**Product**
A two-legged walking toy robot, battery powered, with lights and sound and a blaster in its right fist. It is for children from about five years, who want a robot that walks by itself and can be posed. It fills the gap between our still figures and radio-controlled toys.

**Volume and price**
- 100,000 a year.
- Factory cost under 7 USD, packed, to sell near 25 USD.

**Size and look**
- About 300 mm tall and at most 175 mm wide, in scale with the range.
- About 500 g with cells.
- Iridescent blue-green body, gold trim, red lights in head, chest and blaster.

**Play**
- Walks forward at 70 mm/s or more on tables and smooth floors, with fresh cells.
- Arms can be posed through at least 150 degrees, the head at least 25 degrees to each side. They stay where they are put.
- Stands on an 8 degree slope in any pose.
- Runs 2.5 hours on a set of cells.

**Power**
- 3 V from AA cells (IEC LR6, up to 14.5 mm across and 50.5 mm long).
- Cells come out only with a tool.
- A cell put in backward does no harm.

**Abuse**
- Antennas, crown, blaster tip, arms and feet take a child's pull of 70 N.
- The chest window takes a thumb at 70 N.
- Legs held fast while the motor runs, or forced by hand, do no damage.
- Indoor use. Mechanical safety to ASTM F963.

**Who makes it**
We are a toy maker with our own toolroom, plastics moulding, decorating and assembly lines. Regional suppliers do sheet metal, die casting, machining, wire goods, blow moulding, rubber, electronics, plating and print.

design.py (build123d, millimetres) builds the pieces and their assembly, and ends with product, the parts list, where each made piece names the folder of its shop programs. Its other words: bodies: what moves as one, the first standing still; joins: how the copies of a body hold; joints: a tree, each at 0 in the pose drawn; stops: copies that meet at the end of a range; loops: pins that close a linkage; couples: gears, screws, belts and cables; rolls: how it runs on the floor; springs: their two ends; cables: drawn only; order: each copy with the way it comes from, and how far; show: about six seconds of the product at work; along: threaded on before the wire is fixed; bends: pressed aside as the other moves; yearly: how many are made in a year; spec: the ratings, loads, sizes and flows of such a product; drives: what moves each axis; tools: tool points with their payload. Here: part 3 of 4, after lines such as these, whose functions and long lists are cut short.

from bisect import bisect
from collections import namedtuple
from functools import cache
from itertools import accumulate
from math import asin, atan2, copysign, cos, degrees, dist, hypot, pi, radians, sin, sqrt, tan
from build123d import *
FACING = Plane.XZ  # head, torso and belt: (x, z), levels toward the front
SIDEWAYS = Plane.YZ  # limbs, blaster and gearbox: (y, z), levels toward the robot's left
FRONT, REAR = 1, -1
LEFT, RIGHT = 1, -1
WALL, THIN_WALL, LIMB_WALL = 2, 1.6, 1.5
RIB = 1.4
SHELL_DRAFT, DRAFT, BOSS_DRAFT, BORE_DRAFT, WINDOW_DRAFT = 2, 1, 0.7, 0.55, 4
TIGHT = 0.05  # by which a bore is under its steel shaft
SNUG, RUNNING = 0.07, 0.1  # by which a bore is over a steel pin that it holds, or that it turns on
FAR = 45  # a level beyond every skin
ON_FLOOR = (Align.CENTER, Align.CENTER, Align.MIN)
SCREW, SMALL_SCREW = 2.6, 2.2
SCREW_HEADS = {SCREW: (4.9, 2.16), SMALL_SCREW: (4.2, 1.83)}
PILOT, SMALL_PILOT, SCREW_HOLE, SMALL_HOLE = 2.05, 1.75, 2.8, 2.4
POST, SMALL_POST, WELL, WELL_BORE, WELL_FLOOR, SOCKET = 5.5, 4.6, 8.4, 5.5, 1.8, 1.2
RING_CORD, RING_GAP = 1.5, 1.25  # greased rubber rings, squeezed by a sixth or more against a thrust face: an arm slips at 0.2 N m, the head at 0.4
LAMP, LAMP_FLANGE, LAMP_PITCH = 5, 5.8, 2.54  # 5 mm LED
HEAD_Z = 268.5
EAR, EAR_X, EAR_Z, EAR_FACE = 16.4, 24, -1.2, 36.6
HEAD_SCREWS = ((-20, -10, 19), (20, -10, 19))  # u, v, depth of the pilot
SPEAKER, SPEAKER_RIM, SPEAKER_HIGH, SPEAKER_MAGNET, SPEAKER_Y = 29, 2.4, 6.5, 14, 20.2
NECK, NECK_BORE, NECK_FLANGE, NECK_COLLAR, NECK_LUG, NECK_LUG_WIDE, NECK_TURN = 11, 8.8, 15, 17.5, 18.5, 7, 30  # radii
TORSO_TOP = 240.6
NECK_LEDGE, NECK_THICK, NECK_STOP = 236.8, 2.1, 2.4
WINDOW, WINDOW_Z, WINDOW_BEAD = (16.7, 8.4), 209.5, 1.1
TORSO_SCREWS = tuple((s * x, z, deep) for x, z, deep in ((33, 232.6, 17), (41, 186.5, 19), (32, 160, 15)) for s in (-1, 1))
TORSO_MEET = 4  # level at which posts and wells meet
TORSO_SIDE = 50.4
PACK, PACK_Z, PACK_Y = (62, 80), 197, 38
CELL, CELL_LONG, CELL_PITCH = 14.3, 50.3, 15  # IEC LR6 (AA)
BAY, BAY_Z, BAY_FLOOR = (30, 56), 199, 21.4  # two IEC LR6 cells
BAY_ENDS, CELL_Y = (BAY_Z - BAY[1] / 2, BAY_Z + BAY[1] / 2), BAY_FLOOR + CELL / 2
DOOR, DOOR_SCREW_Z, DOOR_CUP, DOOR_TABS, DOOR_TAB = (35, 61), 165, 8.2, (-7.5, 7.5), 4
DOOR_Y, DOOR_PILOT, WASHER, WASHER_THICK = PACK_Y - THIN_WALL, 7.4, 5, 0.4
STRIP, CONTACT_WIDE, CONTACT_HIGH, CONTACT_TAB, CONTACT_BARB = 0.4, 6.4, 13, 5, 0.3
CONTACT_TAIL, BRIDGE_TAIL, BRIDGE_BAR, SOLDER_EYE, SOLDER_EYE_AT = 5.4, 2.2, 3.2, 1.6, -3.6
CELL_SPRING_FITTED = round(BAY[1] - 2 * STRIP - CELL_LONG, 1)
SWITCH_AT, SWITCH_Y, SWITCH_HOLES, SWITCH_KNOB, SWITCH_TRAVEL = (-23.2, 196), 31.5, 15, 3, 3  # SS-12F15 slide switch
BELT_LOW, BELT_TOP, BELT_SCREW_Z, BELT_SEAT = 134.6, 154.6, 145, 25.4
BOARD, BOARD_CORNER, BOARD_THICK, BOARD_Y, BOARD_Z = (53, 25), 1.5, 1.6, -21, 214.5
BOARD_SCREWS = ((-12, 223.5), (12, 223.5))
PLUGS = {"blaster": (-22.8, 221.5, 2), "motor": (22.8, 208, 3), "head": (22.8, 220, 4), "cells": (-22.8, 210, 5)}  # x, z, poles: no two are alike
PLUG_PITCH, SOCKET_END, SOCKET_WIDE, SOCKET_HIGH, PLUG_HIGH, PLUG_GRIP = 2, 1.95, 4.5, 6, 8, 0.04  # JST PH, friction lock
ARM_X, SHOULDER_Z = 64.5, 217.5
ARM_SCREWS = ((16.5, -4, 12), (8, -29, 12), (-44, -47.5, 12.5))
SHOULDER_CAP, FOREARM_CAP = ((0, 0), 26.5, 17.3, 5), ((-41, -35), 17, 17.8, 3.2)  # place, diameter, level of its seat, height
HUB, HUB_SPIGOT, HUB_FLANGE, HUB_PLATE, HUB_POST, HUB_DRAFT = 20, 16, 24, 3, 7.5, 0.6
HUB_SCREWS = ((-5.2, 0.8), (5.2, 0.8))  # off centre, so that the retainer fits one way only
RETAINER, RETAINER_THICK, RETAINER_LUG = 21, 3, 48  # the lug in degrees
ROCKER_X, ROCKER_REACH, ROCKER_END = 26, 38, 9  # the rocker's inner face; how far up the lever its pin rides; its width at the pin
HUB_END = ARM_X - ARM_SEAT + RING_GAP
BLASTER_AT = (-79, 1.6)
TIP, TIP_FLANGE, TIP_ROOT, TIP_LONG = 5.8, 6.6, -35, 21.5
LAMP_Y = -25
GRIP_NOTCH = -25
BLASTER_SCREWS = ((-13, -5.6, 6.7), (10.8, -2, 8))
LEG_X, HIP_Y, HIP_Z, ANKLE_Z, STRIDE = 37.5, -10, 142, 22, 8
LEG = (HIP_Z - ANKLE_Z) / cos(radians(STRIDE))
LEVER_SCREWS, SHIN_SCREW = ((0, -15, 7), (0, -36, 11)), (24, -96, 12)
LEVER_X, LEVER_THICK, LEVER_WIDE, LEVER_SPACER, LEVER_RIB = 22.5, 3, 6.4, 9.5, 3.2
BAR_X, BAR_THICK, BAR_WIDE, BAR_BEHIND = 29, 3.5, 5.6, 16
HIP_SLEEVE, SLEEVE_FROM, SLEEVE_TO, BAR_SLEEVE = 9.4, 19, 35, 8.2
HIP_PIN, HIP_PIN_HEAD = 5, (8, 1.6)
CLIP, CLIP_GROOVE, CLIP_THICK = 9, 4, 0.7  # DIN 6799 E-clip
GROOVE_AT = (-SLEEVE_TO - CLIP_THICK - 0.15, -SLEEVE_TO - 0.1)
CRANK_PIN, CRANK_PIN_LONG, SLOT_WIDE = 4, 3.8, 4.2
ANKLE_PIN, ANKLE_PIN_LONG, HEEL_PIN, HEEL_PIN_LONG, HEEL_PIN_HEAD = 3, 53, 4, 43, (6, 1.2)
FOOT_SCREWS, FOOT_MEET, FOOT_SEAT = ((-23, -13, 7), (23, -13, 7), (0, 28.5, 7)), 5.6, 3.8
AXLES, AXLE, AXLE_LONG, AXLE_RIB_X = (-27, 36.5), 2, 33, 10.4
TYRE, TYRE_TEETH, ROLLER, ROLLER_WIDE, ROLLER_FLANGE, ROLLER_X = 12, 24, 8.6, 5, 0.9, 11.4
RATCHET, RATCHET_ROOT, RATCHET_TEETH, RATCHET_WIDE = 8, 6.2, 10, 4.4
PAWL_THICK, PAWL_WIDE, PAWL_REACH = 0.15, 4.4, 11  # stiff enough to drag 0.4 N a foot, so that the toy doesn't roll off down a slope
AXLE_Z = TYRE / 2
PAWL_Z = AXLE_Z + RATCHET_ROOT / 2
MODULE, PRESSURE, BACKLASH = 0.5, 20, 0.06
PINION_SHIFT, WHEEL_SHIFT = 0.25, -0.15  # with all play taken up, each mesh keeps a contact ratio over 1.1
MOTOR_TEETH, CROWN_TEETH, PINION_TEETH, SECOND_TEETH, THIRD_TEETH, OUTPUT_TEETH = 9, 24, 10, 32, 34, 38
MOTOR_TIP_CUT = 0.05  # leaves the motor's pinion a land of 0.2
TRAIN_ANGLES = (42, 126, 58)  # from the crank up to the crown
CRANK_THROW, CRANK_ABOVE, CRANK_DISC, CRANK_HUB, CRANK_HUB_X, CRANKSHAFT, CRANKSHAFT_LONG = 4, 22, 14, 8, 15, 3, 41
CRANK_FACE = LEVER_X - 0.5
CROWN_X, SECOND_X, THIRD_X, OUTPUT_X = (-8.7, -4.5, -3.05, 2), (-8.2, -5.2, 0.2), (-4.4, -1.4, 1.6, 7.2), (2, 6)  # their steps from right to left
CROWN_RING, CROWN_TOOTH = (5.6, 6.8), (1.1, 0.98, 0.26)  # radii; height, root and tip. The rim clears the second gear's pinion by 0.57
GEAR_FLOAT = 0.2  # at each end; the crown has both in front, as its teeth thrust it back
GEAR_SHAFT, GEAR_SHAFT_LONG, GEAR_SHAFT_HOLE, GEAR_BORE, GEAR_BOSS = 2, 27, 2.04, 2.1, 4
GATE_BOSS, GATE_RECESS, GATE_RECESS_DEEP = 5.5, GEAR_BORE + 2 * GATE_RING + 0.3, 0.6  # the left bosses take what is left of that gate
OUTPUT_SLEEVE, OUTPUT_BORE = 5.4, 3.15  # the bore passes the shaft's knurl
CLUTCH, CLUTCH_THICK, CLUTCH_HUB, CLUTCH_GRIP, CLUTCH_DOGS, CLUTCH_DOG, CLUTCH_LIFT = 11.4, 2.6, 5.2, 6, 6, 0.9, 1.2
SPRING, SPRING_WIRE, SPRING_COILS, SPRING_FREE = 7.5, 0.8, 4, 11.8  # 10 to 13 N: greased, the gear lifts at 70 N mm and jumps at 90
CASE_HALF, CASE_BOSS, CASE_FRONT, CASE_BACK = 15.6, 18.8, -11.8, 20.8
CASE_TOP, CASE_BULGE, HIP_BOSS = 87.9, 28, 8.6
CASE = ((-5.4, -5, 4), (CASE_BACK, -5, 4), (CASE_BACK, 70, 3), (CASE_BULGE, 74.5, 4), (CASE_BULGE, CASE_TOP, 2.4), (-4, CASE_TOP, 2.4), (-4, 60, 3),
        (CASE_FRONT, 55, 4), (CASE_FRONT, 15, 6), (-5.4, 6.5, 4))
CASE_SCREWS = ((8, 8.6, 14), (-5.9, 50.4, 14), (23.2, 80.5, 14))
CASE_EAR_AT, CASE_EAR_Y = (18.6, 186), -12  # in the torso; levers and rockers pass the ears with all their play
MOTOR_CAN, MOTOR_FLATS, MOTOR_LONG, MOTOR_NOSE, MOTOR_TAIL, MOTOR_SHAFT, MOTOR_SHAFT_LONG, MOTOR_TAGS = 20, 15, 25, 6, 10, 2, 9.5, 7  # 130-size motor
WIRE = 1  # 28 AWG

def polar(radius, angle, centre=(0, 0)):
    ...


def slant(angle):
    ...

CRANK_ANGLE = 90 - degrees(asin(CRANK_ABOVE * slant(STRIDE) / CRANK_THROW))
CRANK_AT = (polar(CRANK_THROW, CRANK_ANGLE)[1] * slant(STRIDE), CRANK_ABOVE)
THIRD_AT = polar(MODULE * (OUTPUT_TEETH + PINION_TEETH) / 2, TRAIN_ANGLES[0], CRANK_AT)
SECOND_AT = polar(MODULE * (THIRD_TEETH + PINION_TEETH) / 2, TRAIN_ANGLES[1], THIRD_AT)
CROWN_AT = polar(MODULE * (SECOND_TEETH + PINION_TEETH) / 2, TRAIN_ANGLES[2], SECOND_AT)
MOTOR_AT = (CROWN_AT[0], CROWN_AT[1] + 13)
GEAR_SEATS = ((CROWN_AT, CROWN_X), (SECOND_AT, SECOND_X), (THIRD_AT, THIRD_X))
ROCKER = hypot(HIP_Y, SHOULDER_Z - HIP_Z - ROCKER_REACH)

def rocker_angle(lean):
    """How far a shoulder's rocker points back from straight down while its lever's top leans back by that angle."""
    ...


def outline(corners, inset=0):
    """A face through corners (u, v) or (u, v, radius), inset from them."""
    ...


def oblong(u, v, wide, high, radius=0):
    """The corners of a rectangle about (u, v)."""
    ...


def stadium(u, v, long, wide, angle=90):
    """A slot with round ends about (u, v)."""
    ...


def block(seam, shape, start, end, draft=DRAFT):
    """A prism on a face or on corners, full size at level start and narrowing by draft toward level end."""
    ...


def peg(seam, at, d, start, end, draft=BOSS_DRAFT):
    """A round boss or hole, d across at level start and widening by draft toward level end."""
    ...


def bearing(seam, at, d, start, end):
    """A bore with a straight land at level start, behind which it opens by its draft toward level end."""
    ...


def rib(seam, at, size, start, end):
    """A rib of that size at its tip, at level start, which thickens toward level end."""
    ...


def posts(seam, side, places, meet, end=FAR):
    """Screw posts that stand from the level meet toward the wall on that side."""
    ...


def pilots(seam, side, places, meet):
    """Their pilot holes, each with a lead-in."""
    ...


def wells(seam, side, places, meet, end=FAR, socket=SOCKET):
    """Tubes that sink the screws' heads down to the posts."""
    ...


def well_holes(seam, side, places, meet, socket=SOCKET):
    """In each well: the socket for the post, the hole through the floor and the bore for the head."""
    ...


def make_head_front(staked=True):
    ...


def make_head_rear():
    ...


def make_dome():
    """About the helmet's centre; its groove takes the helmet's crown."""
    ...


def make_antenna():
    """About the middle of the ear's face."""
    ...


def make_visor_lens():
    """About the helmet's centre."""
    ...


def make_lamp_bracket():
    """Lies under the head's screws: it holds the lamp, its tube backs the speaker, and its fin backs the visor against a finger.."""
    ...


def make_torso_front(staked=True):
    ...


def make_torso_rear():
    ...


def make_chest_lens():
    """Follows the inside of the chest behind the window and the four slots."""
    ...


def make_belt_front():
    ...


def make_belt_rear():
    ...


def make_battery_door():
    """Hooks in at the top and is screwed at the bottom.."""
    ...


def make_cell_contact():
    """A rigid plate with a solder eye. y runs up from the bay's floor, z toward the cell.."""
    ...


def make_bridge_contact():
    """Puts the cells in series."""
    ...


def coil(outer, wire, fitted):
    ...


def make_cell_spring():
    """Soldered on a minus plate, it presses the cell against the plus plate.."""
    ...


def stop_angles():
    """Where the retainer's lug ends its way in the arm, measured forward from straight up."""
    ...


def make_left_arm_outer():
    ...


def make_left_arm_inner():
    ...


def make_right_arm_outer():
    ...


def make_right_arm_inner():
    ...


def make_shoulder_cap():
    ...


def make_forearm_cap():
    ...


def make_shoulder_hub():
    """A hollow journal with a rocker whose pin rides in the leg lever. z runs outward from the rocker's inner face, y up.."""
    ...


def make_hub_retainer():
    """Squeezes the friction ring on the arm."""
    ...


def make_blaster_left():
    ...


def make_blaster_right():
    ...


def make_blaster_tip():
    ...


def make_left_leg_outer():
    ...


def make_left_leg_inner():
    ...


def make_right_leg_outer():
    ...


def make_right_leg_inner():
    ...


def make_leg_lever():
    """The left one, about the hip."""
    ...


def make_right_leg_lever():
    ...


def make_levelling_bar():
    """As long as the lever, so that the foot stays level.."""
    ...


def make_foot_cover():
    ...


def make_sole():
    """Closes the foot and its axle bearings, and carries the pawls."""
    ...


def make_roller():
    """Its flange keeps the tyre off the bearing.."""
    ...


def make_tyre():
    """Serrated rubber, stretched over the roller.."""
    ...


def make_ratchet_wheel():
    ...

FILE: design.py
def pawl_outline():
    """About its screw, with the tip toward -y."""
    half, tip = PAWL_WIDE / 2, 0.15 - PAWL_REACH
    return ((-half, 2.4, 0.8), (-half, -3), (-1.5, tip, 0.35), (1.5, tip, 0.35), (half, -3), (half, 2.4, 0.8))


@cache
def make_pawl():
    """A leaf that rests on the ratchet and butts against a tooth when the foot would roll back.."""
    with BuildPart() as part:
        with BuildSketch():
            add(outline(pawl_outline()))
            Circle(SMALL_HOLE / 2, mode=Mode.SUBTRACT)
        extrude(amount=PAWL_THICK)
    return part.part


def pin_profile(d, long):
    """A pin with chamfered ends, about its middle."""
    end = ((0, long / 2), (0.4 * d, long / 2), (d / 2, long / 2 - 0.1 * d))
    return [(r, -z) for r, z in end] + list(end[::-1])


def wire_pin(d, long):
    with BuildPart() as part:
        with BuildSketch(Plane.XZ):
            Polygon(*pin_profile(d, long), align=None)
        revolve(axis=Axis.Z)
    return part.part


@cache
def make_roller_axle():
    return wire_pin(AXLE, AXLE_LONG)


@cache
def make_ankle_pin():
    return wire_pin(ANKLE_PIN, ANKLE_PIN_LONG)


def headed_profile(d, tip, seat, head):
    """A pin from its chamfered tip to the seat of its head, which lies toward +z."""
    r, top = head[0] / 2, seat + head[1]
    return (0, tip), (0.4 * d, tip), (d / 2, tip + 0.1 * d), (d / 2, seat), (r, seat), (r, top - 0.3), (r - 0.3, top), (0, top)


def heel_pin_profile():
    return headed_profile(HEEL_PIN, -HEEL_PIN_LONG / 2, HEEL_PIN_LONG / 2 + 0.05, HEEL_PIN_HEAD)


@cache
def make_heel_pin():
    """Pressed through the barrel up to its head, and knurled under it.."""
    with BuildPart() as part:
        with BuildSketch(Plane.XZ):
            Polygon(*heel_pin_profile(), align=None)
        revolve(axis=Axis.Z)
    return part.part


def hip_pin_profile():
    """Without the groove."""
    return headed_profile(HIP_PIN, -SLEEVE_TO - 2.5, SLEEVE_TO + 0.1, HIP_PIN_HEAD)


@cache
def make_hip_pin():
    with BuildPart() as part:
        with BuildSketch(Plane.XZ):
            Polygon(*hip_pin_profile(), align=None)
            with Locations((CLIP_GROOVE / 2, GROOVE_AT[0])):
                Rectangle(HIP_PIN, GROOVE_AT[1] - GROOVE_AT[0], align=Align.MIN, mode=Mode.SUBTRACT)
        revolve(axis=Axis.Z)
    return part.part


# ---------------------------------------------------------------- Gearbox

def gear(teeth, shift):
    """Involute teeth, the first on +x."""
    pitch = MODULE * teeth / 2
    base, root, tip = pitch * cos(radians(PRESSURE)), pitch + MODULE * (shift - 1.25), pitch + MODULE * (shift + 1) - MOTOR_TIP_CUT * (teeth == MOTOR_TEETH)
    involute = lambda r: sqrt(max((r / base) ** 2 - 1, 0)) - atan2(sqrt(max((r / base) ** 2 - 1, 0)), 1)
    half = lambda r: degrees((MODULE * (pi / 2 + 2 * shift * slant(PRESSURE)) - BACKLASH) / (2 * pitch) + involute(pitch) - involute(r))
    start, edges = max(base, root), []
    for k in range(teeth):
        a, after = k * 360 / teeth, (k + 1) * 360 / teeth
        for s in (-1, 1):
            edges.append(Edge.make_three_point_arc(*(polar(r, a + s * half(r)) for r in (start, (start + tip) / 2, tip))))
            if start > root:
                edges.append(Edge.make_line(polar(root, a + s * half(start)), polar(start, a + s * half(start))))
        edges += [Edge.make_line(polar(tip, a - half(tip)), polar(tip, a + half(tip))), Edge.make_line(polar(root, a + half(start)), polar(root, after - half(start)))]
    return Face(Wire(edges))


def teeth_between(teeth, start, end):
    return block(Plane.XY, gear(teeth, PINION_SHIFT if teeth <= PINION_TEETH else WHEEL_SHIFT), start, end, 0)


@cache
def make_motor_pinion():
    with BuildPart() as part:
        add(teeth_between(MOTOR_TEETH, 0, 4))
        add(peg(Plane.XY, (0, 0), MODULE * (MOTOR_TEETH + 2.6), 4, 6, 0))
        Cylinder((MOTOR_SHAFT - TIGHT) / 2, FAR, mode=Mode.SUBTRACT)
    return part.part


@cache
def make_crown_gear():
    """The gears lie as in the gearbox, with z toward the robot's left."""
    start, back, face, end = CROWN_X
    high, root, tip = CROWN_TOOTH
    with BuildPart() as part:
        add([teeth_between(PINION_TEETH, start, back), peg(Plane.XY, (0, 0), 2 * CROWN_RING[1], back, face, 0), peg(Plane.XY, (0, 0), GEAR_BOSS, end, face)])
        tooth = block(SIDEWAYS, ((-root / 2, face), (root / 2, face), (tip / 2, face + high), (-tip / 2, face + high)), CROWN_RING[0], CROWN_RING[1] - 0.05, 0)
        with PolarLocations(0, CROWN_TEETH):
            add(tooth)
        add(bearing(Plane.XY, (0, 0), GEAR_BORE, end, start), mode=Mode.SUBTRACT)
    return part.part


def cluster_gear(teeth, steps):
    """A wheel and a pinion; with four steps, a plain shank lies between them. The bore's land lies under the pinion, which carries the greater force."""
    with BuildPart() as part:
        add([teeth_between(teeth, *steps[:2]), teeth_between(PINION_TEETH, *steps[-2:])])
        if len(steps) == 4:
            add(peg(Plane.XY, (0, 0), MODULE * (PINION_TEETH + 3), steps[2], steps[1]))
        add(bearing(Plane.XY, (0, 0), GEAR_BORE, steps[-1], steps[0]), mode=Mode.SUBTRACT)
    return part.part


@cache
def make_second_gear():
    return cluster_gear(SECOND_TEETH, SECOND_X)


@cache
def make_third_gear():
    return cluster_gear(THIRD_TEETH, THIRD_X)


def dog(inner, outer):
    """One of the clutch's wedges, which ramp at 45 degrees."""
    face = OUTPUT_X[0]
    return block(SIDEWAYS, ((-CLUTCH_DOG - 0.1, face), (CLUTCH_DOG + 0.1, face), (0.1, face + CLUTCH_DOG), (-0.1, face + CLUTCH_DOG)), inner, outer, 0)


@cache
def make_output_gear():
    """Loose on the crankshaft. The spring holds it on the ring's dogs; when the legs are blocked it rides up them and runs on."""
    top = CRANK_HUB_X - CLUTCH_LIFT
    with BuildPart() as part:
        add([teeth_between(OUTPUT_TEETH, *OUTPUT_X), peg(Plane.XY, (0, 0), OUTPUT_SLEEVE, top, OUTPUT_X[1])])
        with PolarLocations(0, CLUTCH_DOGS):
            add(dog(3.1, CLUTCH / 2), mode=Mode.SUBTRACT)
        add(bearing(Plane.XY, (0, 0), OUTPUT_BORE, OUTPUT_X[0], top), mode=Mode.SUBTRACT)
    return part.part


@cache
def make_clutch_ring():
    """Pressed on the crankshaft's long knurl, against the right crank disc."""
    face, grip = OUTPUT_X[0], CLUTCH_GRIP - CRANK_HUB_X
    with BuildPart() as part:
        add([peg(Plane.XY, (0, 0), CLUTCH, face - CLUTCH_THICK, face), peg(Plane.XY, (0, 0), CLUTCH_HUB, -CRANK_HUB_X, face - CLUTCH_THICK, BORE_DRAFT)])
        with PolarLocations(0, CLUTCH_DOGS):
            add(dog(3.4, CLUTCH / 2 - 0.3))
        add([peg(Plane.XY, (0, 0), CRANKSHAFT - TIGHT, -CRANK_HUB_X, grip, 0), peg(Plane.XY, (0, 0), CRANKSHAFT + 0.05, grip, face, BORE_DRAFT)], mode=Mode.SUBTRACT)
    return part.part


@cache
def make_clutch_spring():
    return coil(SPRING, SPRING_WIRE, CRANK_HUB_X - OUTPUT_X[1])


@cache
def make_crank_disc():
    """Its hub is the crank's journal; the pin stands on +x."""
    face = CRANK_FACE
    with BuildPart() as part:
        add([peg(Plane.XY, (0, 0), CRANK_HUB, CRANK_HUB_X, face - 3, 0), peg(Plane.XY, (0, 0), CRANK_DISC, face - 3, face, 0), peg(Plane.XY, (CRANK_THROW, 0), CRANK_PIN, face, face + CRANK_PIN_LONG, 0)])
        chamfer([part.edges().sort_by(Axis.Z)[0], part.edges().sort_by(Axis.Z)[-1]], 0.3)
        add(peg(Plane.XY, (0, 0), CRANKSHAFT - TIGHT, 0, CRANKSHAFT_LONG / 2, 0), mode=Mode.SUBTRACT)
    return part.part


@cache
def make_crankshaft():
    """Knurled at both ends; the discs are pressed on in a jig that holds their pins opposed."""
    return wire_pin(CRANKSHAFT, CRANKSHAFT_LONG)


@cache
def make_gear_shaft():
    return wire_pin(GEAR_SHAFT, GEAR_SHAFT_LONG)


def case_body(side, inset=0):
    return block(SIDEWAYS, outline(CASE, inset), 0, side * (CASE_HALF - inset), BOSS_DRAFT)

def motor_seat():
    """The can, both bosses and the solder tags, with their play."""
    y, z = MOTOR_AT
    can = peg(Plane.XY, (0, y), MOTOR_CAN + 0.1, z - 0.03, z + MOTOR_LONG + 0.03, 0) & block(Plane.XY, oblong(0, y, MOTOR_FLATS + 0.1, 30), 0, 100, 0)
    return [can.solid(), peg(Plane.XY, (0, y), MOTOR_NOSE + 0.1, z - 3, z, 0), peg(Plane.XY, (0, y), MOTOR_TAIL + 0.2, z + MOTOR_LONG, z + 30, 0),
            block(Plane.XY, oblong(0, y, 4, 2 * MOTOR_TAGS + 3), z + MOTOR_LONG, z + 30, 0)]


def case_ear(side):
    """Takes a screw into the torso, in a slot that is open to the side."""
    x, y, z = CASE_EAR_AT[0], CASE_EAR_Y - HIP_Y, CASE_EAR_AT[1] - HIP_Z
    plate = block(SIDEWAYS, oblong(y + 1.1, z, 2.2, 9), side * (CASE_HALF - 1), side * (x + POST / 2), BOSS_DRAFT)
    return plate - block(FACING, stadium(side * (x + 3), z, 6 + SCREW_HOLE, SCREW_HOLE, 0), -10, 10, 0)


def case_bores(side, grow=0):
    """For both hip pins and the crank's journal."""
    return [bearing(SIDEWAYS, at, d + grow, side * CASE_BOSS, 0) for at, d in (((0, 0), HIP_PIN + SNUG), ((BAR_BEHIND, 0), HIP_PIN + SNUG), (CRANK_AT, CRANK_HUB + RUNNING))]


def gearbox_half(side):
    """The right half has the posts; the screws enter from the left. The gear shafts lie captive in blind holes."""
    pins, inside = ((0, 0), (BAR_BEHIND, 0)), side * FAR
    thrust_faces = [(at, steps[-1 if side == LEFT else 0] + GEAR_FLOAT * (side + (at == CROWN_AT))) for at, steps in GEAR_SEATS]
    with BuildPart() as room:
        add(case_body(side, THIN_WALL))
        add([peg(SIDEWAYS, at, GATE_BOSS if side == LEFT else GEAR_BOSS, level, inside) for at, level in thrust_faces], mode=Mode.SUBTRACT)
        add([peg(SIDEWAYS, at, HIP_BOSS - 0.4, side * 11, inside) for at in pins], mode=Mode.SUBTRACT)
        add(wells(SIDEWAYS, side, CASE_SCREWS, SOCKET) if side == LEFT else posts(SIDEWAYS, side, CASE_SCREWS, 0), mode=Mode.SUBTRACT)
        # The motor's front wall and cradle
        add([rib(SIDEWAYS, (MOTOR_AT[0], MOTOR_AT[1] + z), (23, RIB), 0, side * CASE_HALF) for z in (-RIB / 2 - 0.13, 6, 18)], mode=Mode.SUBTRACT)
        add([rib(SIDEWAYS, at[:2], (WELL, WALL), side * WALL, side * CASE_HALF) for at in CASE_SCREWS[1:]], mode=Mode.SUBTRACT)
    with BuildPart() as part:
        add(case_body(side))
        add([peg(SIDEWAYS, at, d, side * CASE_BOSS, side * CASE_HALF) for at, d in (*((at, HIP_BOSS) for at in pins), (CRANK_AT, CRANK_HUB + 3.6))] + [case_ear(side)])
        add(room, mode=Mode.SUBTRACT)
        add(motor_seat(), mode=Mode.SUBTRACT)
        add(case_bores(side), mode=Mode.SUBTRACT)
        add([bearing(SIDEWAYS, at, GEAR_SHAFT_HOLE, side * (GEAR_SHAFT_LONG / 2 + 0.15), 0) for at, _ in GEAR_SEATS], mode=Mode.SUBTRACT)
        if side == RIGHT:
            add([peg(SIDEWAYS, at, POST, 0, SOCKET, -BOSS_DRAFT) for at in CASE_SCREWS])
        else:
            add([peg(SIDEWAYS, at, GATE_RECESS, level + GATE_RECESS_DEEP, level) for at, level in thrust_faces], mode=Mode.SUBTRACT)
        add(well_holes(SIDEWAYS, side, CASE_SCREWS, SOCKET) if side == LEFT else pilots(SIDEWAYS, side, CASE_SCREWS, SOCKET), mode=Mode.SUBTRACT)
    return part.part


@cache
def make_gearbox_left():
    return gearbox_half(LEFT)


@cache
def make_gearbox_right():
    return gearbox_half(RIGHT)


# ---------------------------------------------------------------- Board and bought parts

def on_board(at):
    """A place (x, z) of the torso as the board has it: its parts face backward."""
    return at[0], BOARD_Z - at[1]


def pole_z(name, pole):
    """The height of a plug's pole; the first is the lowest."""
    _, z, poles = PLUGS[name]
    return z + (pole - (poles + 1) / 2) * PLUG_PITCH


@cache
def make_board():
    with BuildPart() as part:
        with BuildSketch():
            RectangleRounded(*BOARD, BOARD_CORNER)
            with Locations(*map(on_board, BOARD_SCREWS)):
                Circle(1.35, mode=Mode.SUBTRACT)
            with Locations(*(on_board((x, pole_z(name, n + 1))) for name, (x, _, poles) in PLUGS.items() for n in range(poles))):
                Circle(0.375, mode=Mode.SUBTRACT)
            with Locations(on_board((0, WINDOW_Z))), GridLocations(LAMP_PITCH, 0, 2, 1):
                Circle(0.45, mode=Mode.SUBTRACT)
        extrude(amount=BOARD_THICK)
    return part.part


@cache
def make_socket(poles):
    long, wide, high = (poles - 1) * PLUG_PITCH + 2 * SOCKET_END, SOCKET_WIDE, SOCKET_HIGH
    with BuildPart() as part:
        Box(wide, long, high, align=ON_FLOOR)
        with Locations((0, 0, 1.6)):
            Box(wide - 1, long - 1, high, align=ON_FLOOR, mode=Mode.SUBTRACT)
        with Locations((wide / 2, 0, 1.6)):
            Box(2, 1.6, high, align=ON_FLOOR, mode=Mode.SUBTRACT)  # key way
        with Locations((0, 0, -3)), GridLocations(0, PLUG_PITCH, 1, poles):
            Box(0.5, 0.5, 3, align=ON_FLOOR)
    return part.part


@cache
def make_plug(poles):
    long, wide, high = (poles - 1) * PLUG_PITCH + 2 * SOCKET_END, SOCKET_WIDE, SOCKET_HIGH
    with BuildPart() as part:
        with Locations((0, 0, 1.6)):
            Box(wide - 1 + PLUG_GRIP, long - 1 + PLUG_GRIP, high - 1.6, align=ON_FLOOR)
        with Locations((wide / 2 - 0.5, 0, 1.6)):
            Box(1, 1.5, high - 1.6, align=ON_FLOOR)  # key
        with Locations((0, 0, high)):
            Box(wide - 0.4, long, PLUG_HIGH - high, align=ON_FLOOR)
    return part.part


@cache
def make_lamp():
    with BuildPart() as part:
        with BuildSketch(Plane.XZ):
            add(outline(((0, 0), (LAMP_FLANGE / 2, 0), (LAMP_FLANGE / 2, 1), (LAMP / 2, 1), (LAMP / 2, 8.6, 2.4), (0, 8.6))))
        revolve(axis=Axis.Z)
        with Locations((0, 0, -4)), GridLocations(LAMP_PITCH, 0, 2, 1):
            Box(0.5, 0.5, 4, align=ON_FLOOR)
    return part.part


@cache
def make_motor():
    with BuildPart() as part:
        with BuildSketch():
            Circle(MOTOR_CAN / 2)
            Rectangle(MOTOR_FLATS, MOTOR_CAN, mode=Mode.INTERSECT)
        extrude(amount=-MOTOR_LONG)
        Cylinder(MOTOR_NOSE / 2, 1.6, align=ON_FLOOR)
        with Locations((0, 0, -MOTOR_LONG - 2)):
            Cylinder(MOTOR_TAIL / 2, 2, align=ON_FLOOR)
        with Locations((0, 0, -MOTOR_LONG - 3.6)), GridLocations(0, 2 * MOTOR_TAGS, 1, 2):
            Box(0.4, 1.8, 3.6, align=ON_FLOOR)
        with Locations((0, 0, -MOTOR_LONG)):
            Cylinder(MOTOR_SHAFT / 2 + 0.03, FAR, align=ON_FLOOR, mode=Mode.SUBTRACT)
    return part.part


@cache
def make_motor_shaft():
    with BuildPart() as part:
        with Locations((0, 0, 0.05 - MOTOR_LONG)):
            Cylinder(MOTOR_SHAFT / 2, MOTOR_LONG + MOTOR_SHAFT_LONG - 0.05, align=ON_FLOOR)
    return part.part


@cache
def make_speaker():
    """Its face is z = 0 and its magnet lies toward +z."""
    r, magnet = SPEAKER / 2, SPEAKER_MAGNET / 2
    with BuildPart() as part:
        with BuildSketch(Plane.XZ):
            Polygon((0, 1.4), (4, 1.8), (r - 1.5, 0.5), (r - 1.5, 0), (r, 0), (r, SPEAKER_RIM), (r - 2, SPEAKER_RIM), (magnet, 3.4), (magnet, SPEAKER_HIGH), (0, SPEAKER_HIGH), align=None)
        revolve(axis=Axis.Z)
        with Locations((0, -10, 2.5)), GridLocations(6, 0, 2, 1):
            Box(2, 2, 1.5, align=ON_FLOOR)  # solder tags
    return part.part


@cache
def make_switch():
    """The flange's face is z = 0, and the knob slides along y."""
    with BuildPart() as part:
        with BuildSketch():
            Rectangle(5.8, SWITCH_HOLES + 4.6)
            with GridLocations(0, SWITCH_HOLES, 1, 2):
                Circle(SMALL_HOLE / 2, mode=Mode.SUBTRACT)
        extrude(amount=-0.5)
        with Locations((0, 0, -5)):
            Box(5.8, 10.4, 5, align=ON_FLOOR)
        with Locations((0, 0, -8.5)), GridLocations(0, 3, 1, 3):
            Box(1.6, 0.4, 3.5, align=ON_FLOOR)
        with Locations((0, 0, -2.6)):
            Box(4.6, 6 + SWITCH_TRAVEL + 0.1, 2.1, align=ON_FLOOR, mode=Mode.SUBTRACT)
        Box(SWITCH_KNOB + 0.1, SWITCH_KNOB + SWITCH_TRAVEL + 0.04, 2, mode=Mode.SUBTRACT)
    return part.part


@cache
def make_switch_knob():
    with BuildPart() as part:
        with Locations((0, 0, -2.55)):
            Box(4.5, 6, 2, align=ON_FLOOR)
            Box(SWITCH_KNOB, SWITCH_KNOB, 10.55, align=ON_FLOOR)
    return part.part


@cache
def make_cell():
    with BuildPart() as part:
        Cylinder(CELL / 2, CELL_LONG - 1.2, align=ON_FLOOR)
        chamfer(part.edges().filter_by(GeomType.CIRCLE), 0.4)
        Cylinder(2.55, CELL_LONG, align=ON_FLOOR)
    return part.part


@cache
def make_screw(d, long):
    """A pan-head tapping screw with a cross recess."""
    head, high = SCREW_HEADS[d]
    with BuildPart() as part:
        with BuildSketch(Plane.XZ):
            Polygon((0, -long), (0.1 * d, -long), (d / 2, 0.8 * d - long), (d / 2, 0), (head / 2, 0), (head / 2, 0.58 * high), (head / 3, high), (0, high), align=None)
        revolve(axis=Axis.Z)
        with BuildSketch(Plane.XY.offset(high)):
            Rectangle(d, 0.25 * d)
            Rectangle(0.25 * d, d)
        extrude(amount=-high / 2, mode=Mode.SUBTRACT)
    return part.part


@cache
def make_clip():
    with BuildPart() as part:
        with BuildSketch():
            Circle(CLIP / 2)
            Circle(CLIP_GROOVE / 2, mode=Mode.SUBTRACT)
            Rectangle(CLIP, 0.9 * CLIP_GROOVE, align=(Align.MIN, Align.CENTER), mode=Mode.SUBTRACT)
        extrude(amount=CLIP_THICK)
    return part.part


@cache
def make_washer():
    """Grips the thread of the door's screw, which then stays in the door."""
    with BuildPart() as part:
        Cylinder(WASHER / 2, WASHER_THICK, align=ON_FLOOR)
        Hole(SCREW / 2)
    return part.part


@cache
def make_ring(bore):
    with BuildPart() as part:
        Torus((bore + RING_CORD) / 2, RING_CORD / 2)
    return part.part


# ---------------------------------------------------------------- Places

SIDES = {"left": LEFT, "right": RIGHT}
HEAD = Pos(0, 0, HEAD_Z)
GEARBOX = Pos(0, HIP_Y, HIP_Z)
ARM = {s: Pos(s * ARM_X, 0, SHOULDER_Z) for s in (LEFT, RIGHT)}
BLASTER = ARM[RIGHT] * Pos(0, *BLASTER_AT)
THIGH_AT = {s: Pos(s * LEG_X, HIP_Y, HIP_Z) * Rot(-s * STRIDE, 0, 0) for s in (LEFT, RIGHT)}
ANKLE_Y = {s: HIP_Y - s * LEG * sin(radians(STRIDE)) for s in (LEFT, RIGHT)}
FOOT_AT = {s: Pos(s * LEG_X, ANKLE_Y[s], 0) for s in (LEFT, RIGHT)}
AXLE_AT = [FOOT_AT[s] * Pos(0, y, AXLE_Z) for s in (LEFT, RIGHT) for y in AXLES]
ROCKER_ANGLE = {s: rocker_angle(s * STRIDE) for s in (LEFT, RIGHT)}
BOARD_AT = Pos(0, BOARD_Y, BOARD_Z) * Rot(-90, 0, 0)
SWITCH = Pos(SWITCH_AT[0], SWITCH_Y, SWITCH_AT[1]) * Rot(-90, 0, 0)
MOTOR = GEARBOX * Pos(0, *MOTOR_AT)
MINUS_POLES = [Pos(s * CELL_PITCH / 2, CELL_Y, BAY_Z - s * (BAY[1] / 2 - STRIP)) * Rot(0, 90 - 90 * s, 0) for s in (LEFT, RIGHT)]
PLUG_AT = {name: BOARD_AT * Pos(*on_board(at), BOARD_THICK) for name, at in PLUGS.items()}


def outward(side, x, y=0, z=0, turn=0):
    """Lays a piece's z outward along x and its y upward, then turns it about x."""
    return Pos(side * x, y, z) * Rot(turn, 0, 0) * SIDEWAYS.location * Rot(0, 90 - 90 * side, 0)


def on_seam(seam, side, at, level):
    """Stands a piece at a place and level of a seam, with its z toward that side."""
    return seam.location * Pos(*at[:2], level) * Rot(0, 90 - 90 * side, 0)


def in_gearbox(at, turn=0):
    return GEARBOX * outward(LEFT, 0, *at, turn)


def meshed(turn, teeth, pinion, toward):
    """The turn at which a pinion that lies that way from a wheel meshes with it."""
    return toward + 180 + 180 / pinion - (turn - toward) * teeth / pinion


THIRD_TURN = meshed(CRANK_ANGLE, OUTPUT_TEETH, PINION_TEETH, TRAIN_ANGLES[0])
SECOND_TURN = meshed(THIRD_TURN, THIRD_TEETH, PINION_TEETH, TRAIN_ANGLES[1])
CROWN_TURN = meshed(SECOND_TURN, SECOND_TEETH, PINION_TEETH, TRAIN_ANGLES[2])
MOTOR_TURN = 180 + 180 / MOTOR_TEETH + (CROWN_TURN - 90) * CROWN_TEETH / MOTOR_TEETH

if __name__ == "__main__":
    both = (LEFT, RIGHT)
    screw_5, screw_8, screw_10, screw_20 = make_screw(SMALL_SCREW, 5), *(make_screw(SCREW, long) for long in (8, 10, 20))
    seat = SOCKET + WELL_FLOOR
    assembly = Compound(children=[
        Location() * make_torso_front(),  # Torso front-1
        Location() * make_torso_rear(),  # Torso rear-1
        *[on_seam(FACING, REAR, at, TORSO_MEET - WELL_FLOOR) * screw_8 for at in TORSO_SCREWS],  # Torso screw
        Location() * make_chest_lens(),  # Chest lens-1
        Location() * make_belt_front(),  # Belt front-1
        Location() * make_belt_rear(),  # Belt rear-1
        *[on_seam(FACING, s, (0, BELT_SCREW_Z), s * BELT_SEAT) * screw_8 for s in (FRONT, REAR)],  # Belt screw
        Location() * make_battery_door(),  # Battery door-1
        on_seam(FACING, REAR, (0, DOOR_SCREW_Z), WALL - PACK_Y) * screw_8,  # Door screw-1
        on_seam(FACING, FRONT, (0, DOOR_SCREW_Z), WALL - DOOR_Y) * make_washer(),  # Door washer-1
        *[at * Pos(0, 0, CELL_SPRING_FITTED) * make_cell() for at in MINUS_POLES],  # Cell
        *[at * make_cell_spring() for at in MINUS_POLES],  # Cell spring
        *[Pos(s * CELL_PITCH / 2, BAY_FLOOR, BAY_ENDS[0]) * make_cell_contact() for s in both],  # Cell contact
        Pos(0, BAY_FLOOR, BAY_ENDS[1]) * Rot(0, 180, 0) * make_bridge_contact(),  # Bridge contact-1
        SWITCH * make_switch(),  # Switch-1
        SWITCH * Pos(0, SWITCH_TRAVEL / 2, 0) * make_switch_knob(),  # Switch knob-1
        *[SWITCH * Pos(0, s * SWITCH_HOLES / 2, -0.5) * Rot(0, 180, 0) * screw_5 for s in both],  # Switch screw
        BOARD_AT * make_board(),  # Board-1
        *[BOARD_AT * Pos(*on_board(at), BOARD_THICK) * screw_8 for at in BOARD_SCREWS],  # Board screw
        PLUG_AT["blaster"] * make_socket(PLUGS["blaster"][2]),  # Socket-1
        PLUG_AT["blaster"] * make_plug(PLUGS["blaster"][2]),  # Plug-1
        PLUG_AT["motor"] * make_socket(PLUGS["motor"][2]),  # Motor socket-1
        PLUG_AT["motor"] * make_plug(PLUGS["motor"][2]),  # Motor plug-1
        PLUG_AT["head"] * make_socket(PLUGS["head"][2]),  # Head socket-1
        PLUG_AT["head"] * make_plug(PLUGS["head"][2]),  # Head plug-1
        PLUG_AT["cells"] * make_socket(PLUGS["cells"][2]),  # Cell socket-1
        PLUG_AT["cells"] * make_plug(PLUGS["cells"][2]),  # Cell plug-1
        on_seam(FACING, FRONT, (0, WINDOW_Z), -BOARD_Y) * make_lamp(),  # Chest lamp-1

        HEAD * make_head_front(),  # Head front-1
        HEAD * make_head_rear(),  # Head rear-1
        *[HEAD * on_seam(FACING, REAR, at, -THIN_WALL - WELL_FLOOR) * screw_10 for at in HEAD_SCREWS],  # Head screw
        HEAD * make_dome(),  # Dome-1
        *[HEAD * Pos(s * (EAR_FACE + 0.1), 0, EAR_Z) * Rot(0, 0, 90 - 90 * s) * make_antenna() for s in both],  # Antenna
        HEAD * make_visor_lens(),  # Visor lens-1
        HEAD * make_lamp_bracket(),  # Lamp bracket-1
        HEAD * on_seam(FACING, FRONT, (0, 0), -THIN_WALL - 1) * make_lamp(),  # Head lamp-1
        HEAD * on_seam(FACING, FRONT, (0, 0), -SPEAKER_Y) * make_speaker(),  # Speaker-1
        Pos(0, 0, NECK_LEDGE - RING_GAP / 2) * make_ring(2 * NECK),  # Neck ring-1

        GEARBOX * make_gearbox_left(),  # Gearbox left-1
        GEARBOX * make_gearbox_right(),  # Gearbox right-1
        *[GEARBOX * on_seam(SIDEWAYS, LEFT, at, seat) * screw_8 for at in CASE_SCREWS],  # Gearbox screw
        *[on_seam(FACING, REAR, (s * CASE_EAR_AT[0], CASE_EAR_AT[1]), -CASE_EAR_Y - 2.15) * screw_8 for s in both],  # Mounting screw
        MOTOR * Rot(0, 180, 0) * make_motor(),  # Motor-1
        MOTOR * Rot(0, 180, 0) * make_motor_shaft(),  # Motor shaft-1
        MOTOR * Pos(0, 0, 0.8 - MOTOR_SHAFT_LONG) * Rot(0, 0, MOTOR_TURN) * make_motor_pinion(),  # Motor pinion-1
        *[in_gearbox(at) * make_gear_shaft() for at, _ in GEAR_SEATS],  # Gear shaft
        in_gearbox(CROWN_AT, CROWN_TURN) * make_crown_gear(),  # Crown gear-1
        in_gearbox(SECOND_AT, SECOND_TURN) * make_second_gear(),  # Second gear-1
        in_gearbox(THIRD_AT, THIRD_TURN) * make_third_gear(),  # Third gear-1
        in_gearbox(CRANK_AT, CRANK_ANGLE) * make_output_gear(),  # Output gear-1
        in_gearbox(CRANK_AT, CRANK_ANGLE) * make_clutch_ring(),  # Clutch ring-1
        in_gearbox(CRANK_AT) * Pos(0, 0, OUTPUT_X[1]) * make_clutch_spring(),  # Clutch spring-1
        in_gearbox(CRANK_AT, CRANK_ANGLE) * make_crankshaft(),  # Crankshaft-1
        *[GEARBOX * outward(s, 0, *CRANK_AT, CRANK_ANGLE) * make_crank_disc() for s in both],  # Crank disc
        *[in_gearbox((y, 0)) * make_hip_pin() for y in (0, BAR_BEHIND)],  # Hip pin
        *[GEARBOX * outward(RIGHT, SLEEVE_TO + 0.12, y) * Rot(0, 0, -90) * make_clip() for y in (0, BAR_BEHIND)],  # Hip clip

        THIGH_AT[LEFT] * make_left_leg_outer(),  # Left leg outer-1
        THIGH_AT[LEFT] * make_left_leg_inner(),  # Left leg inner-1
        THIGH_AT[RIGHT] * make_right_leg_outer(),  # Right leg outer-1
        THIGH_AT[RIGHT] * make_right_leg_inner(),  # Right leg inner-1
        GEARBOX * outward(LEFT, LEVER_X, turn=-STRIDE) * make_leg_lever(),  # Leg lever-1
        GEARBOX * outward(RIGHT, LEVER_X, turn=STRIDE) * make_right_leg_lever(),  # Right leg lever-1
        *[GEARBOX * outward(s, BAR_X, BAR_BEHIND, turn=-s * STRIDE) * make_levelling_bar() for s in both],  # Levelling bar
        *[THIGH_AT[s] * on_seam(SIDEWAYS, -s, at, s * (LEVER_X - LEG_X - WELL_FLOOR)) * screw_20 for s in both for at in LEVER_SCREWS],  # Lever screw
        *[THIGH_AT[s] * on_seam(SIDEWAYS, -s, SHIN_SCREW, -s * seat) * screw_8 for s in both],  # Shin screw
        *[FOOT_AT[s] * outward(LEFT, 0, 0, ANKLE_Z) * make_ankle_pin() for s in both],  # Ankle pin
        *[FOOT_AT[s] * outward(s, 0, BAR_BEHIND, ANKLE_Z) * make_heel_pin() for s in both],  # Heel pin
        *[FOOT_AT[s] * make_foot_cover() for s in both],  # Foot cover
        *[FOOT_AT[s] * make_sole() for s in both],  # Sole
        *[FOOT_AT[s] * on_seam(Plane.XY, -1, at, FOOT_SEAT) * screw_8 for s in both for at in FOOT_SCREWS],  # Foot screw
        *[at * outward(LEFT, 0) * make_roller_axle() for at in AXLE_AT],  # Roller axle
        *[at * outward(LEFT, -RATCHET_WIDE / 2) * make_ratchet_wheel() for at in AXLE_AT],  # Ratchet wheel
        *[at * outward(s, ROLLER_X) * make_roller() for at in AXLE_AT for s in both],  # Roller
        *[at * outward(s, ROLLER_X + ROLLER_FLANGE) * make_tyre() for at in AXLE_AT for s in both],  # Tyre
        *[at * Pos(0, PAWL_REACH, PAWL_Z - AXLE_Z) * make_pawl() for at in AXLE_AT],  # Pawl
        *[at * Pos(0, PAWL_REACH, PAWL_Z - AXLE_Z + PAWL_THICK) * screw_5 for at in AXLE_AT],  # Pawl screw

        ARM[LEFT] * make_left_arm_outer(),  # Left arm outer-1
        ARM[LEFT] * make_left_arm_inner(),  # Left arm inner-1
        ARM[RIGHT] * make_right_arm_outer(),  # Right arm outer-1
        ARM[RIGHT] * make_right_arm_inner(),  # Right arm inner-1
        *[ARM[s] * on_seam(SIDEWAYS, -s, at, -s * seat) * screw_8 for s in both for at in ARM_SCREWS],  # Arm screw
        *[ARM[s] * outward(s, SHOULDER_CAP[2], *SHOULDER_CAP[0]) * make_shoulder_cap() for s in both],  # Shoulder cap
        *[ARM[s] * outward(s, FOREARM_CAP[2], *FOREARM_CAP[0]) * make_forearm_cap() for s in both],  # Forearm cap
        *[outward(s, ROCKER_X, 0, SHOULDER_Z, ROCKER_ANGLE[s]) * make_shoulder_hub() for s in both],  # Shoulder hub
        *[outward(s, HUB_END - RING_GAP / 2, 0, SHOULDER_Z) * make_ring(HUB_SPIGOT) for s in both],  # Shoulder ring
        *[outward(s, HUB_END, 0, SHOULDER_Z, ROCKER_ANGLE[s]) * make_hub_retainer() for s in both],  # Hub retainer
        *[outward(s, HUB_END + RETAINER_THICK, 0, SHOULDER_Z, ROCKER_ANGLE[s]) * Pos(*at) * screw_10 for s in both for at in HUB_SCREWS],  # Hub screw
        BLASTER * make_blaster_left(),  # Blaster left-1
        BLASTER * make_blaster_right(),  # Blaster right-1
        *[BLASTER * on_seam(SIDEWAYS, RIGHT, at, -seat) * screw_8 for at in BLASTER_SCREWS],  # Blaster screw
        BLASTER * on_seam(FACING, FRONT, (0, 0), -TIP_ROOT) * make_blaster_tip(),  # Blaster tip-1
        BLASTER * on_seam(FACING, FRONT, (0, 0), -LAMP_Y) * make_lamp(),  # Blaster lamp-1
    ])


# ---------------------------------------------------------------- Product

PEARL, GOLD, RED = "#17657f paint", "gold", "#5c0a0e translucent plastic"
TURNS, PACE = 4, round(4 * LEG * CRANK_THROW / CRANK_ABOVE)
X, Y, Z = [1, 0, 0], [0, 1, 0], [0, 0, 1]
CONNECTORS = {"blaster": ("Socket", "Plug"), "motor": ("Motor socket", "Motor plug"), "head": ("Head socket", "Head plug"), "cells": ("Cell socket", "Cell plug")}
LEVERS = {LEFT: "Leg lever-1", RIGHT: "Right leg lever-1"}


def copies(name, *numbers):
    return [f"{name}-{n}" for n in numbers or (1,)]


def point(place, *at):
    return [round(v, 3) for v in (place * Pos(*at)).position]


def made(material, finish, *names, **words):
    return {name: {"folder": name.lower().replace(" ", "_"), "material": material, "finish": finish, **words} for name in names}


def bought(what, *names, **words):
    return {name: {"bought": what, **words} for name in names}


def put(names, way=None, travel=30, **words):
    return {"put": names, **({"from": way, "travel": travel} if way else {}), **words}


def hinge(name, on, moves, at, axis=X, **words):
    return {"name": name, "type": "hinge", "on": on, "moves": moves, "at": at, "axis": axis, **words}


bodies = {"torso": [], "switch": copies("Switch knob"),
          "head": [f"{n}-1" for n in ("Head front", "Head rear", "Dome", "Visor lens", "Lamp bracket", "Head lamp", "Speaker", "Neck ring")] + copies("Antenna", 1, 2) + copies("Head screw", 1, 2),
          "crank": ["Crankshaft-1", "Clutch ring-1", "Clutch spring-1", *copies("Crank disc", 1, 2)], "clutch": ["Output gear-1"],
          "third gear": copies("Third gear"), "second gear": copies("Second gear"), "crown gear": copies("Crown gear"), "rotor": ["Motor shaft-1", "Motor pinion-1"]}
joints = [hinge("crank", "torso", "crank", point(GEARBOX, 0, *CRANK_AT)),
          *(hinge(f"{n} gear", "torso", f"{n} gear", point(GEARBOX, 0, *at)) for n, at in (("third", THIRD_AT), ("second", SECOND_AT), ("crown", CROWN_AT))),
          hinge("motor", "torso", "rotor", point(MOTOR, 0, 0, 0), Z),
          {"name": "clutch", "type": "slide", "on": "crank", "moves": "clutch", "at": point(GEARBOX, OUTPUT_X[1], *CRANK_AT), "axis": X, "range": [0, CLUTCH_LIFT]},
          hinge("neck", "torso", "head", [0, 0, TORSO_TOP], Z, range=[-NECK_TURN, NECK_TURN], holds_by=["Neck ring-1", "Torso front-1"]),
          {"name": "switch", "type": "slide", "on": "torso", "moves": "switch", "at": point(SWITCH, 0, 0, 0), "axis": Z, "range": [0, SWITCH_TRAVEL], "holds_by": ["Switch knob-1", "Switch-1"]}]
stops = [{"joint": "neck", "at": s * NECK_TURN, "between": ["Head rear-1", "Torso rear-1"]} for s in (-1, 1)]
stops += [{"joint": "switch", "at": at, "between": ["Switch knob-1", "Switch-1"]} for at in (0, SWITCH_TRAVEL)]
stops += [{"joint": "clutch", "at": 0, "between": ["Output gear-1", "Clutch ring-1"]}, {"joint": "clutch", "at": CLUTCH_LIFT, "between": ["Output gear-1", "Crank disc-1"]}]
joins = [["Visor lens-1", "Head front-1", "stake"], ["Chest lens-1", "Torso front-1", "stake"], ["Head lamp-1", "Lamp bracket-1", "glue"], ["Chest lamp-1", "Board-1", "solder"],
         ["Speaker-1", "Head rear-1", "glue"], ["Motor pinion-1", "Motor shaft-1", "press"], ["Clutch ring-1", "Crankshaft-1", "press"], ["Bridge contact-1", "Torso rear-1", "press"],
         *([c, "Torso rear-1", "press"] for c in copies("Cell contact", 1, 2)), *([c, "Crankshaft-1", "press"] for c in copies("Crank disc", 1, 2)),
         *([f"Hip clip-{n}", f"Hip pin-{n}", "snap"] for n in (1, 2)),
         ["Cell spring-1", "Cell contact-1", "solder"], ["Cell spring-2", "Bridge contact-1", "solder"],
         *(j for socket, plug in CONNECTORS.values() for j in ([f"{socket}-1", "Board-1", "solder"], [f"{plug}-1", f"{socket}-1", "press"]))]
loops, wheels, limb_steps = [], [], {}

for n, (name, s) in enumerate(SIDES.items(), 1):
    Name, out, back = name.title(), [s, 0, 0], [-s, 0, 0]
    pair, trio = (2 * n - 1, 2 * n), (3 * n - 2, 3 * n - 1, 3 * n)
    leg, bar, foot, hub, arm = (f"{name} {part}" for part in ("leg", "bar", "foot", "hub", "arm"))
    bodies[leg] = [f"{Name} leg outer-1", f"{Name} leg inner-1", LEVERS[s], f"Ankle pin-{n}", f"Shin screw-{n}", *copies("Lever screw", *pair)]
    bodies[bar] = copies("Levelling bar", n)
    bodies[foot] = [f"Foot cover-{n}", f"Sole-{n}", f"Heel pin-{n}", *copies("Foot screw", *trio), *copies("Pawl", *pair), *copies("Pawl screw", *pair)]
    bodies[hub] = [f"{part}-{n}" for part in ("Shoulder hub", "Hub retainer", "Shoulder ring")] + copies("Hub screw", *pair)
    bodies[arm] = [f"{Name} arm outer-1", f"{Name} arm inner-1", f"Shoulder cap-{n}", f"Forearm cap-{n}", *copies("Arm screw", *trio)]
    reach = [round(ROCKER_ANGLE[s] - a, 1) for a in stop_angles()[::-1]]
    joints += [hinge(f"{name} hip", "torso", leg, point(GEARBOX, s * LEVER_X, 0, 0)),
               hinge(f"{name} bar", "torso", bar, point(GEARBOX, s * BAR_X, BAR_BEHIND, 0)),
               hinge(f"{name} ankle", leg, foot, point(FOOT_AT[s], 0, 0, ANKLE_Z)),
               hinge(f"{name} shoulder", "torso", hub, [s * TORSO_SIDE, 0, SHOULDER_Z]),
               hinge(f"{name} arm", hub, arm, [s * HUB_END, 0, SHOULDER_Z], range=reach, holds_by=[f"Shoulder ring-{n}", f"{Name} arm inner-1"])]
    stops += [{"joint": f"{name} arm", "at": at, "between": [f"{Name} arm inner-1", f"Hub retainer-{n}"]} for at in reach]
    slot, x = [0, s * sin(radians(STRIDE)), cos(radians(STRIDE))], s * (LEVER_X + LEVER_THICK / 2)
    loops += [{"between": [leg, "crank"], "type": "slot", "at": point(GEARBOX, x, *polar(s * CRANK_THROW, CRANK_ANGLE, CRANK_AT)), "axis": X, "along": slot},
              {"between": [leg, hub], "type": "slot", "at": [x, *polar(ROCKER, ROCKER_ANGLE[s] - 90, (0, SHOULDER_Z))], "axis": X, "along": slot},
              {"between": [bar, foot], "at": [s * (BAR_X + BAR_THICK / 2), ANKLE_Y[s] + BAR_BEHIND, ANKLE_Z], "axis": X}]
    joins += [[f"Heel pin-{n}", f"Foot cover-{n}", "press"], *([f"{c} cap-{n}", f"{Name} arm outer-1", "glue"] for c in ("Shoulder", "Forearm"))]
    axle_steps = []
    for k, end in zip(pair, ("toe", "heel")):
        axle, two = f"{name} {end} axle", (2 * k - 1, 2 * k)
        bodies[axle] = [f"Roller axle-{k}", f"Ratchet wheel-{k}", *copies("Roller", *two), *copies("Tyre", *two)]
        joints.append(hinge(axle, foot, axle, point(AXLE_AT[k - 1], 0, 0, 0)))
        joins += [[c, f"Roller axle-{k}", "press"] for c in bodies[axle][1:4]] + [[f"Tyre-{t}", f"Roller-{t}", "press"] for t in two]
        wheels.append([axle, f"Tyre-{two[0]}"])
        rollers = [put([f"{c}-{t}"], [way, 0, 0], 10) for c in ("Roller", "Tyre") for t, way in zip(two, (1, -1))]
        axle_steps += [{"group": axle, "steps": [put([f"Roller axle-{k}"]), put([f"Ratchet wheel-{k}"], X), *rollers]}, put([f"@{axle}"], Z)]
    limb_steps[leg] = [put([f"Sole-{n}"]), *axle_steps, put(copies("Pawl", *pair), Z), put(copies("Pawl screw", *pair), Z), put([f"Foot cover-{n}"], Z), put(copies("Foot screw", *trio), [0, 0, -1]),
                       put([f"Levelling bar-{n}"], Z), put([f"Heel pin-{n}"], out, 55), put([LEVERS[s]], Z), put([f"Ankle pin-{n}"], out, 60),
                       put([f"{Name} leg inner-1"], back, 40), put([f"{Name} leg outer-1"], out, 50), put([*copies("Lever screw", *pair), f"Shin screw-{n}"], back, 40)]
    limb_steps[arm] = [put([f"{Name} arm inner-1"]), put([f"Shoulder hub-{n}"], back), *(put([f"{c}-{n}"], out) for c in ("Shoulder ring", "Hub retainer")), put(copies("Hub screw", *pair), out),
                       # The blaster's plug is passed through the windows of retainer and hub
                       *([put(["@blaster"], out, 40)] if s == RIGHT else []), put([f"{Name} arm outer-1"], out, 40),
                       put(copies("Arm screw", *trio), back), put([f"Shoulder cap-{n}", f"Forearm cap-{n}"], out)]
bodies["right arm"] += ["Blaster left-1", "Blaster right-1", "Blaster tip-1", "Blaster lamp-1", *copies("Blaster screw", 1, 2)]

ahead, right = [0, -1, 0], [-1, 0, 0]
order = [
    {"group": "motor", "steps": [put(["Motor-1", "Motor shaft-1"]), put(["Motor pinion-1"], [0, 0, -1], 12)]},
    {"group": "crankshaft", "steps": [put(["Crankshaft-1"]), put(["Clutch ring-1"], right, 25)]},
    *({"group": name, "steps": limb_steps[name]} for name in ("left leg", "right leg")),
    {"group": "works", "steps": [
        put(["Gearbox right-1"]), put(copies("Gear shaft", 1, 2, 3), X), put(["Crank disc-2"], right),
        *(put([c], X, 45) for c in ("Second gear-1", "Crown gear-1", "Third gear-1", "@crankshaft", "Output gear-1", "Clutch spring-1")),
        put(["@motor"], X), put(["Gearbox left-1"], X, 40), put(copies("Gearbox screw", 1, 2, 3), X), put(["Crank disc-1"], X),
        put(["@left leg"], X), put(["@right leg"], right), put(copies("Hip pin", 1, 2), X, 80), put(copies("Hip clip", 1, 2), Z, 8)]},
    {"group": "blaster", "steps": [put(["Blaster left-1"]), put(["Blaster lamp-1", "Blaster tip-1"], right), put(["Blaster right-1"], right), put(copies("Blaster screw", 1, 2), right)]},
    *({"group": name, "steps": limb_steps[name]} for name in ("left arm", "right arm")),
    {"group": "nape", "steps": [put(["Head rear-1"]), put(["Speaker-1"], ahead)]},
    {"group": "head", "steps": [
        put(["Head front-1"]), put(["Visor lens-1"], Y, 40), put(["Dome-1", *copies("Antenna", 1, 2)], Y), put(["Lamp bracket-1"], Y), put(["Head lamp-1"], Y),
        put(["@nape"], Y, 40), put(copies("Head screw", 1, 2), Y, 40), put(["Neck ring-1"], in_place="opened")]},
    {"group": "board", "steps": [put(["Board-1"]), put([f"{socket}-1" for socket, _ in CONNECTORS.values()], Y), put(["Chest lamp-1"], ahead)]},
    {"group": "minus contact", "steps": [put(["Cell contact-1"]), put(["Cell spring-1"], Z)]},
    {"group": "bridge", "steps": [put(["Bridge contact-1"]), put(["Cell spring-2"], [0, 0, -1])]},
    {"group": "back", "steps": [
        put(["Torso rear-1"]), *(put([c], Y) for c in ("@minus contact", "Cell contact-2", "@bridge")), put(["Switch-1", "Switch knob-1"], ahead, 50), put(copies("Switch screw", 1, 2), ahead, 45)]},
    put(["Torso front-1"]), put(["Chest lens-1"], Y, 45), put(["@board"], Y, 40), put(copies("Board screw", 1, 2), Y),
    put(["@works"], Y, 60), put(copies("Mounting screw", 1, 2), Y, 40),
    # The plugs go in before the arms, while the torso is open to both sides; the back and the right arm then lie beside it on their service loops
    put(["Motor plug-1"], Y), put(["@head"], Y, 60), *(put([c], Y) for c in ("Head plug-1", "Cell plug-1", "Plug-1")),
    *(put([f"@{name} arm"], path=[[s * 3.6, 0, 0], [0, 22, 0], [s * 45, 0, 0]]) for name, s in SIDES.items()),
    put(["@back"], Y, 60), put(copies("Torso screw", *range(1, 7)), Y, 50),
    put(["Belt front-1"], ahead, 40), put(["Belt rear-1"], Y, 40), put(["Belt screw-1"], ahead), put(["Belt screw-2"], Y), put(copies("Cell", 1, 2), Y), put(["Door washer-1"], Y),
    put(["Battery door-1"], turn={"at": [0, PACK_Y, BAY_Z + DOOR[1] / 2], "axis": X, "angle": 20}, path=[[0, 1, -2.6], [0, 30, 0]]), put(["Door screw-1"], Y)]


def lead(colour, *way):
    """A wire through points, each (body, x, y, z)."""
    points = [Vector(*p[1:]) for p in way]
    runs = [b - a for a, b in zip(points, points[1:])]
    turns = [(a / a.dot(a) + b / b.dot(b)).normalized() for a, b in zip([runs[0], *runs], [*runs, runs[-1]])]
    return {"d": WIRE, "finish": f"{colour} plastic", "through": [[p[0], [round(v, 2) for v in p[1:]], [round(v, 3) for v in t]] for p, t in zip(way, turns)]}


def torso_way(*points):
    return [("torso", *at) for at in points]


def plug_way(name, pole):
    """The first stretch out of a plug."""
    return torso_way(*((PLUGS[name][0], BOARD_Y + BOARD_THICK + PLUG_HIGH + y, pole_z(name, pole)) for y in (0, 1.5)))


def motor_lead(colour, p):
    y, z = MOTOR.position.Y - p * MOTOR_TAGS, MOTOR.position.Z + MOTOR_LONG + 3
    return lead(colour, *plug_way("motor", 2 - p), *torso_way((22, -2 - 2 * p, 210 - p), (20.5, 4.5 - 1.5 * p, 217), (19.5, 4.5 - 2.5 * p, 226), (15, 2.5 - 3 * p, z - 0.1), (6, y, z - 0.2), (0.2, y, z)))


def head_lead(colour, pole, s, *end):
    """Over the gearbox and up through the neck, with a bow that lets the head turn."""
    y = -1.2 * pole - 1
    return lead(colour, *plug_way("head", pole), *torso_way((22.4, y - 1.2, 225.5 + 0.5 * pole), (17, y, 231.9), (8.6, y + 1.6, 232.2), (4.4, y + 2.6, 236.3)),
                ("head", 3 + s, y + 3, 244), ("head", 2 + 4 * s, y + 6, 251), *(("head", *at) for at in end))


def blaster_lead(colour, pole, p):
    """A service loop beside the gearbox, then along the shoulder's axis, where it only twists, down the arm and up the grip."""
    loop = torso_way(*((x + 0.55 * p, y, z + 0.55 * p) for x, y, z in ((-22, -3, 225.5), (-21, 6, 226), (-20, 10, 219), (-19, 8, 211), (-18.5, 1, 210.5), (-20.5, -1, 215.5))))
    hub = [("right hub", *point(outward(RIGHT, x, 0, SHOULDER_Z, ROCKER_ANGLE[RIGHT]), 0, 0.55 * p, 0)) for x in (ROCKER_X + 2, HUB_END - 8, HUB_END + 4.5)]
    arm = [("right arm", *point(ARM[RIGHT], x + 0.6 * p, y, z)) for x, y, z in ((0.5, -2, -4), (0, -6, -15), (0, -15, -29), (0, -36, -34), (0, -56, -31))]
    grip = [("right arm", *point(BLASTER, 0.6 * p, y, z)) for y, z in ((13, GRIP_NOTCH - 0.4), (7, GRIP_NOTCH), (1.5, GRIP_NOTCH + 5), (0.5, -12), (-2, -3.5), (-8, 0))]
    return lead(colour, *plug_way("blaster", pole), *loop, *hub, *arm, *grip, *(("right arm", *point(BLASTER, p * LAMP_PITCH / 2, LAMP_Y + y, 0)) for y in (8, 4)))


def cell_lead(colour, pole, p, *end):
    """A service loop of 90, tucked under the right shoulder between the rocker and the side wall."""
    loop = ((-22.5, 2, 204.5), (-23, 11, 200), (-29, 15, 200), (-34, 9, 201), (-35, -4, 201), (-37, -13, 200), (-42, -13, 198), (-43.5, -3, 196), (-42, 11, 195), (-36, 18.5, 195))
    return lead(colour, *plug_way("cells", pole), *torso_way(*((x, y, z + 0.6 * p) for x, y, z in loop), *end))


TAB_Y, TAB_Z, TAG_Y = BAY_FLOOR + SOLDER_EYE_AT, BAY_ENDS[0] + STRIP, SWITCH_Y - 8.5
cables = [
    lead("red", *torso_way((-CELL_PITCH / 2, TAB_Y, TAB_Z), (-8, TAB_Y - 0.5, 176), (-17, 15, 186), (-22.5, 15, 192.5), *((SWITCH_AT[0], TAG_Y - y, SWITCH_AT[1]) for y in (3, 0)))),
    cell_lead("red", 5, 1, (-28, 18, 198), (SWITCH_AT[0], TAG_Y, SWITCH_AT[1] + 3)),
    cell_lead("black", 1, -1, (-26, 17.5, 192), (-14, 17.5, 189), (3, 16.5, 183), (7, TAB_Y - 0.5, 176), (CELL_PITCH / 2, TAB_Y, TAB_Z))]
for colour, p, blaster, lamp, speaker in (("red", 1, 1, 2, 1), ("black", -1, 2, 3, 4)):
    cables += [motor_lead(colour, p), blaster_lead(colour, blaster, p),
               head_lead(colour, lamp, -1, *((p * LAMP_PITCH / 2, THIN_WALL + 4.4, HEAD_Z - z) for z in (8, 0.25))),
               head_lead(colour, speaker, 1, *((3 * p, SPEAKER_Y - 4 - y, HEAD_Z - 10) for y in (4, 0)))]

product = {
    "name": "Battery walking toy robot",
    "yearly": 100000,
    "pieces": {
        **made("ABS", PEARL, "Torso front", "Head front", set=True),
        **made("ABS", PEARL, "Torso rear", "Head rear", "Battery door", *(f"{a} {b} {c}" for a in ("Left", "Right") for b in ("arm", "leg") for c in ("outer", "inner"))),
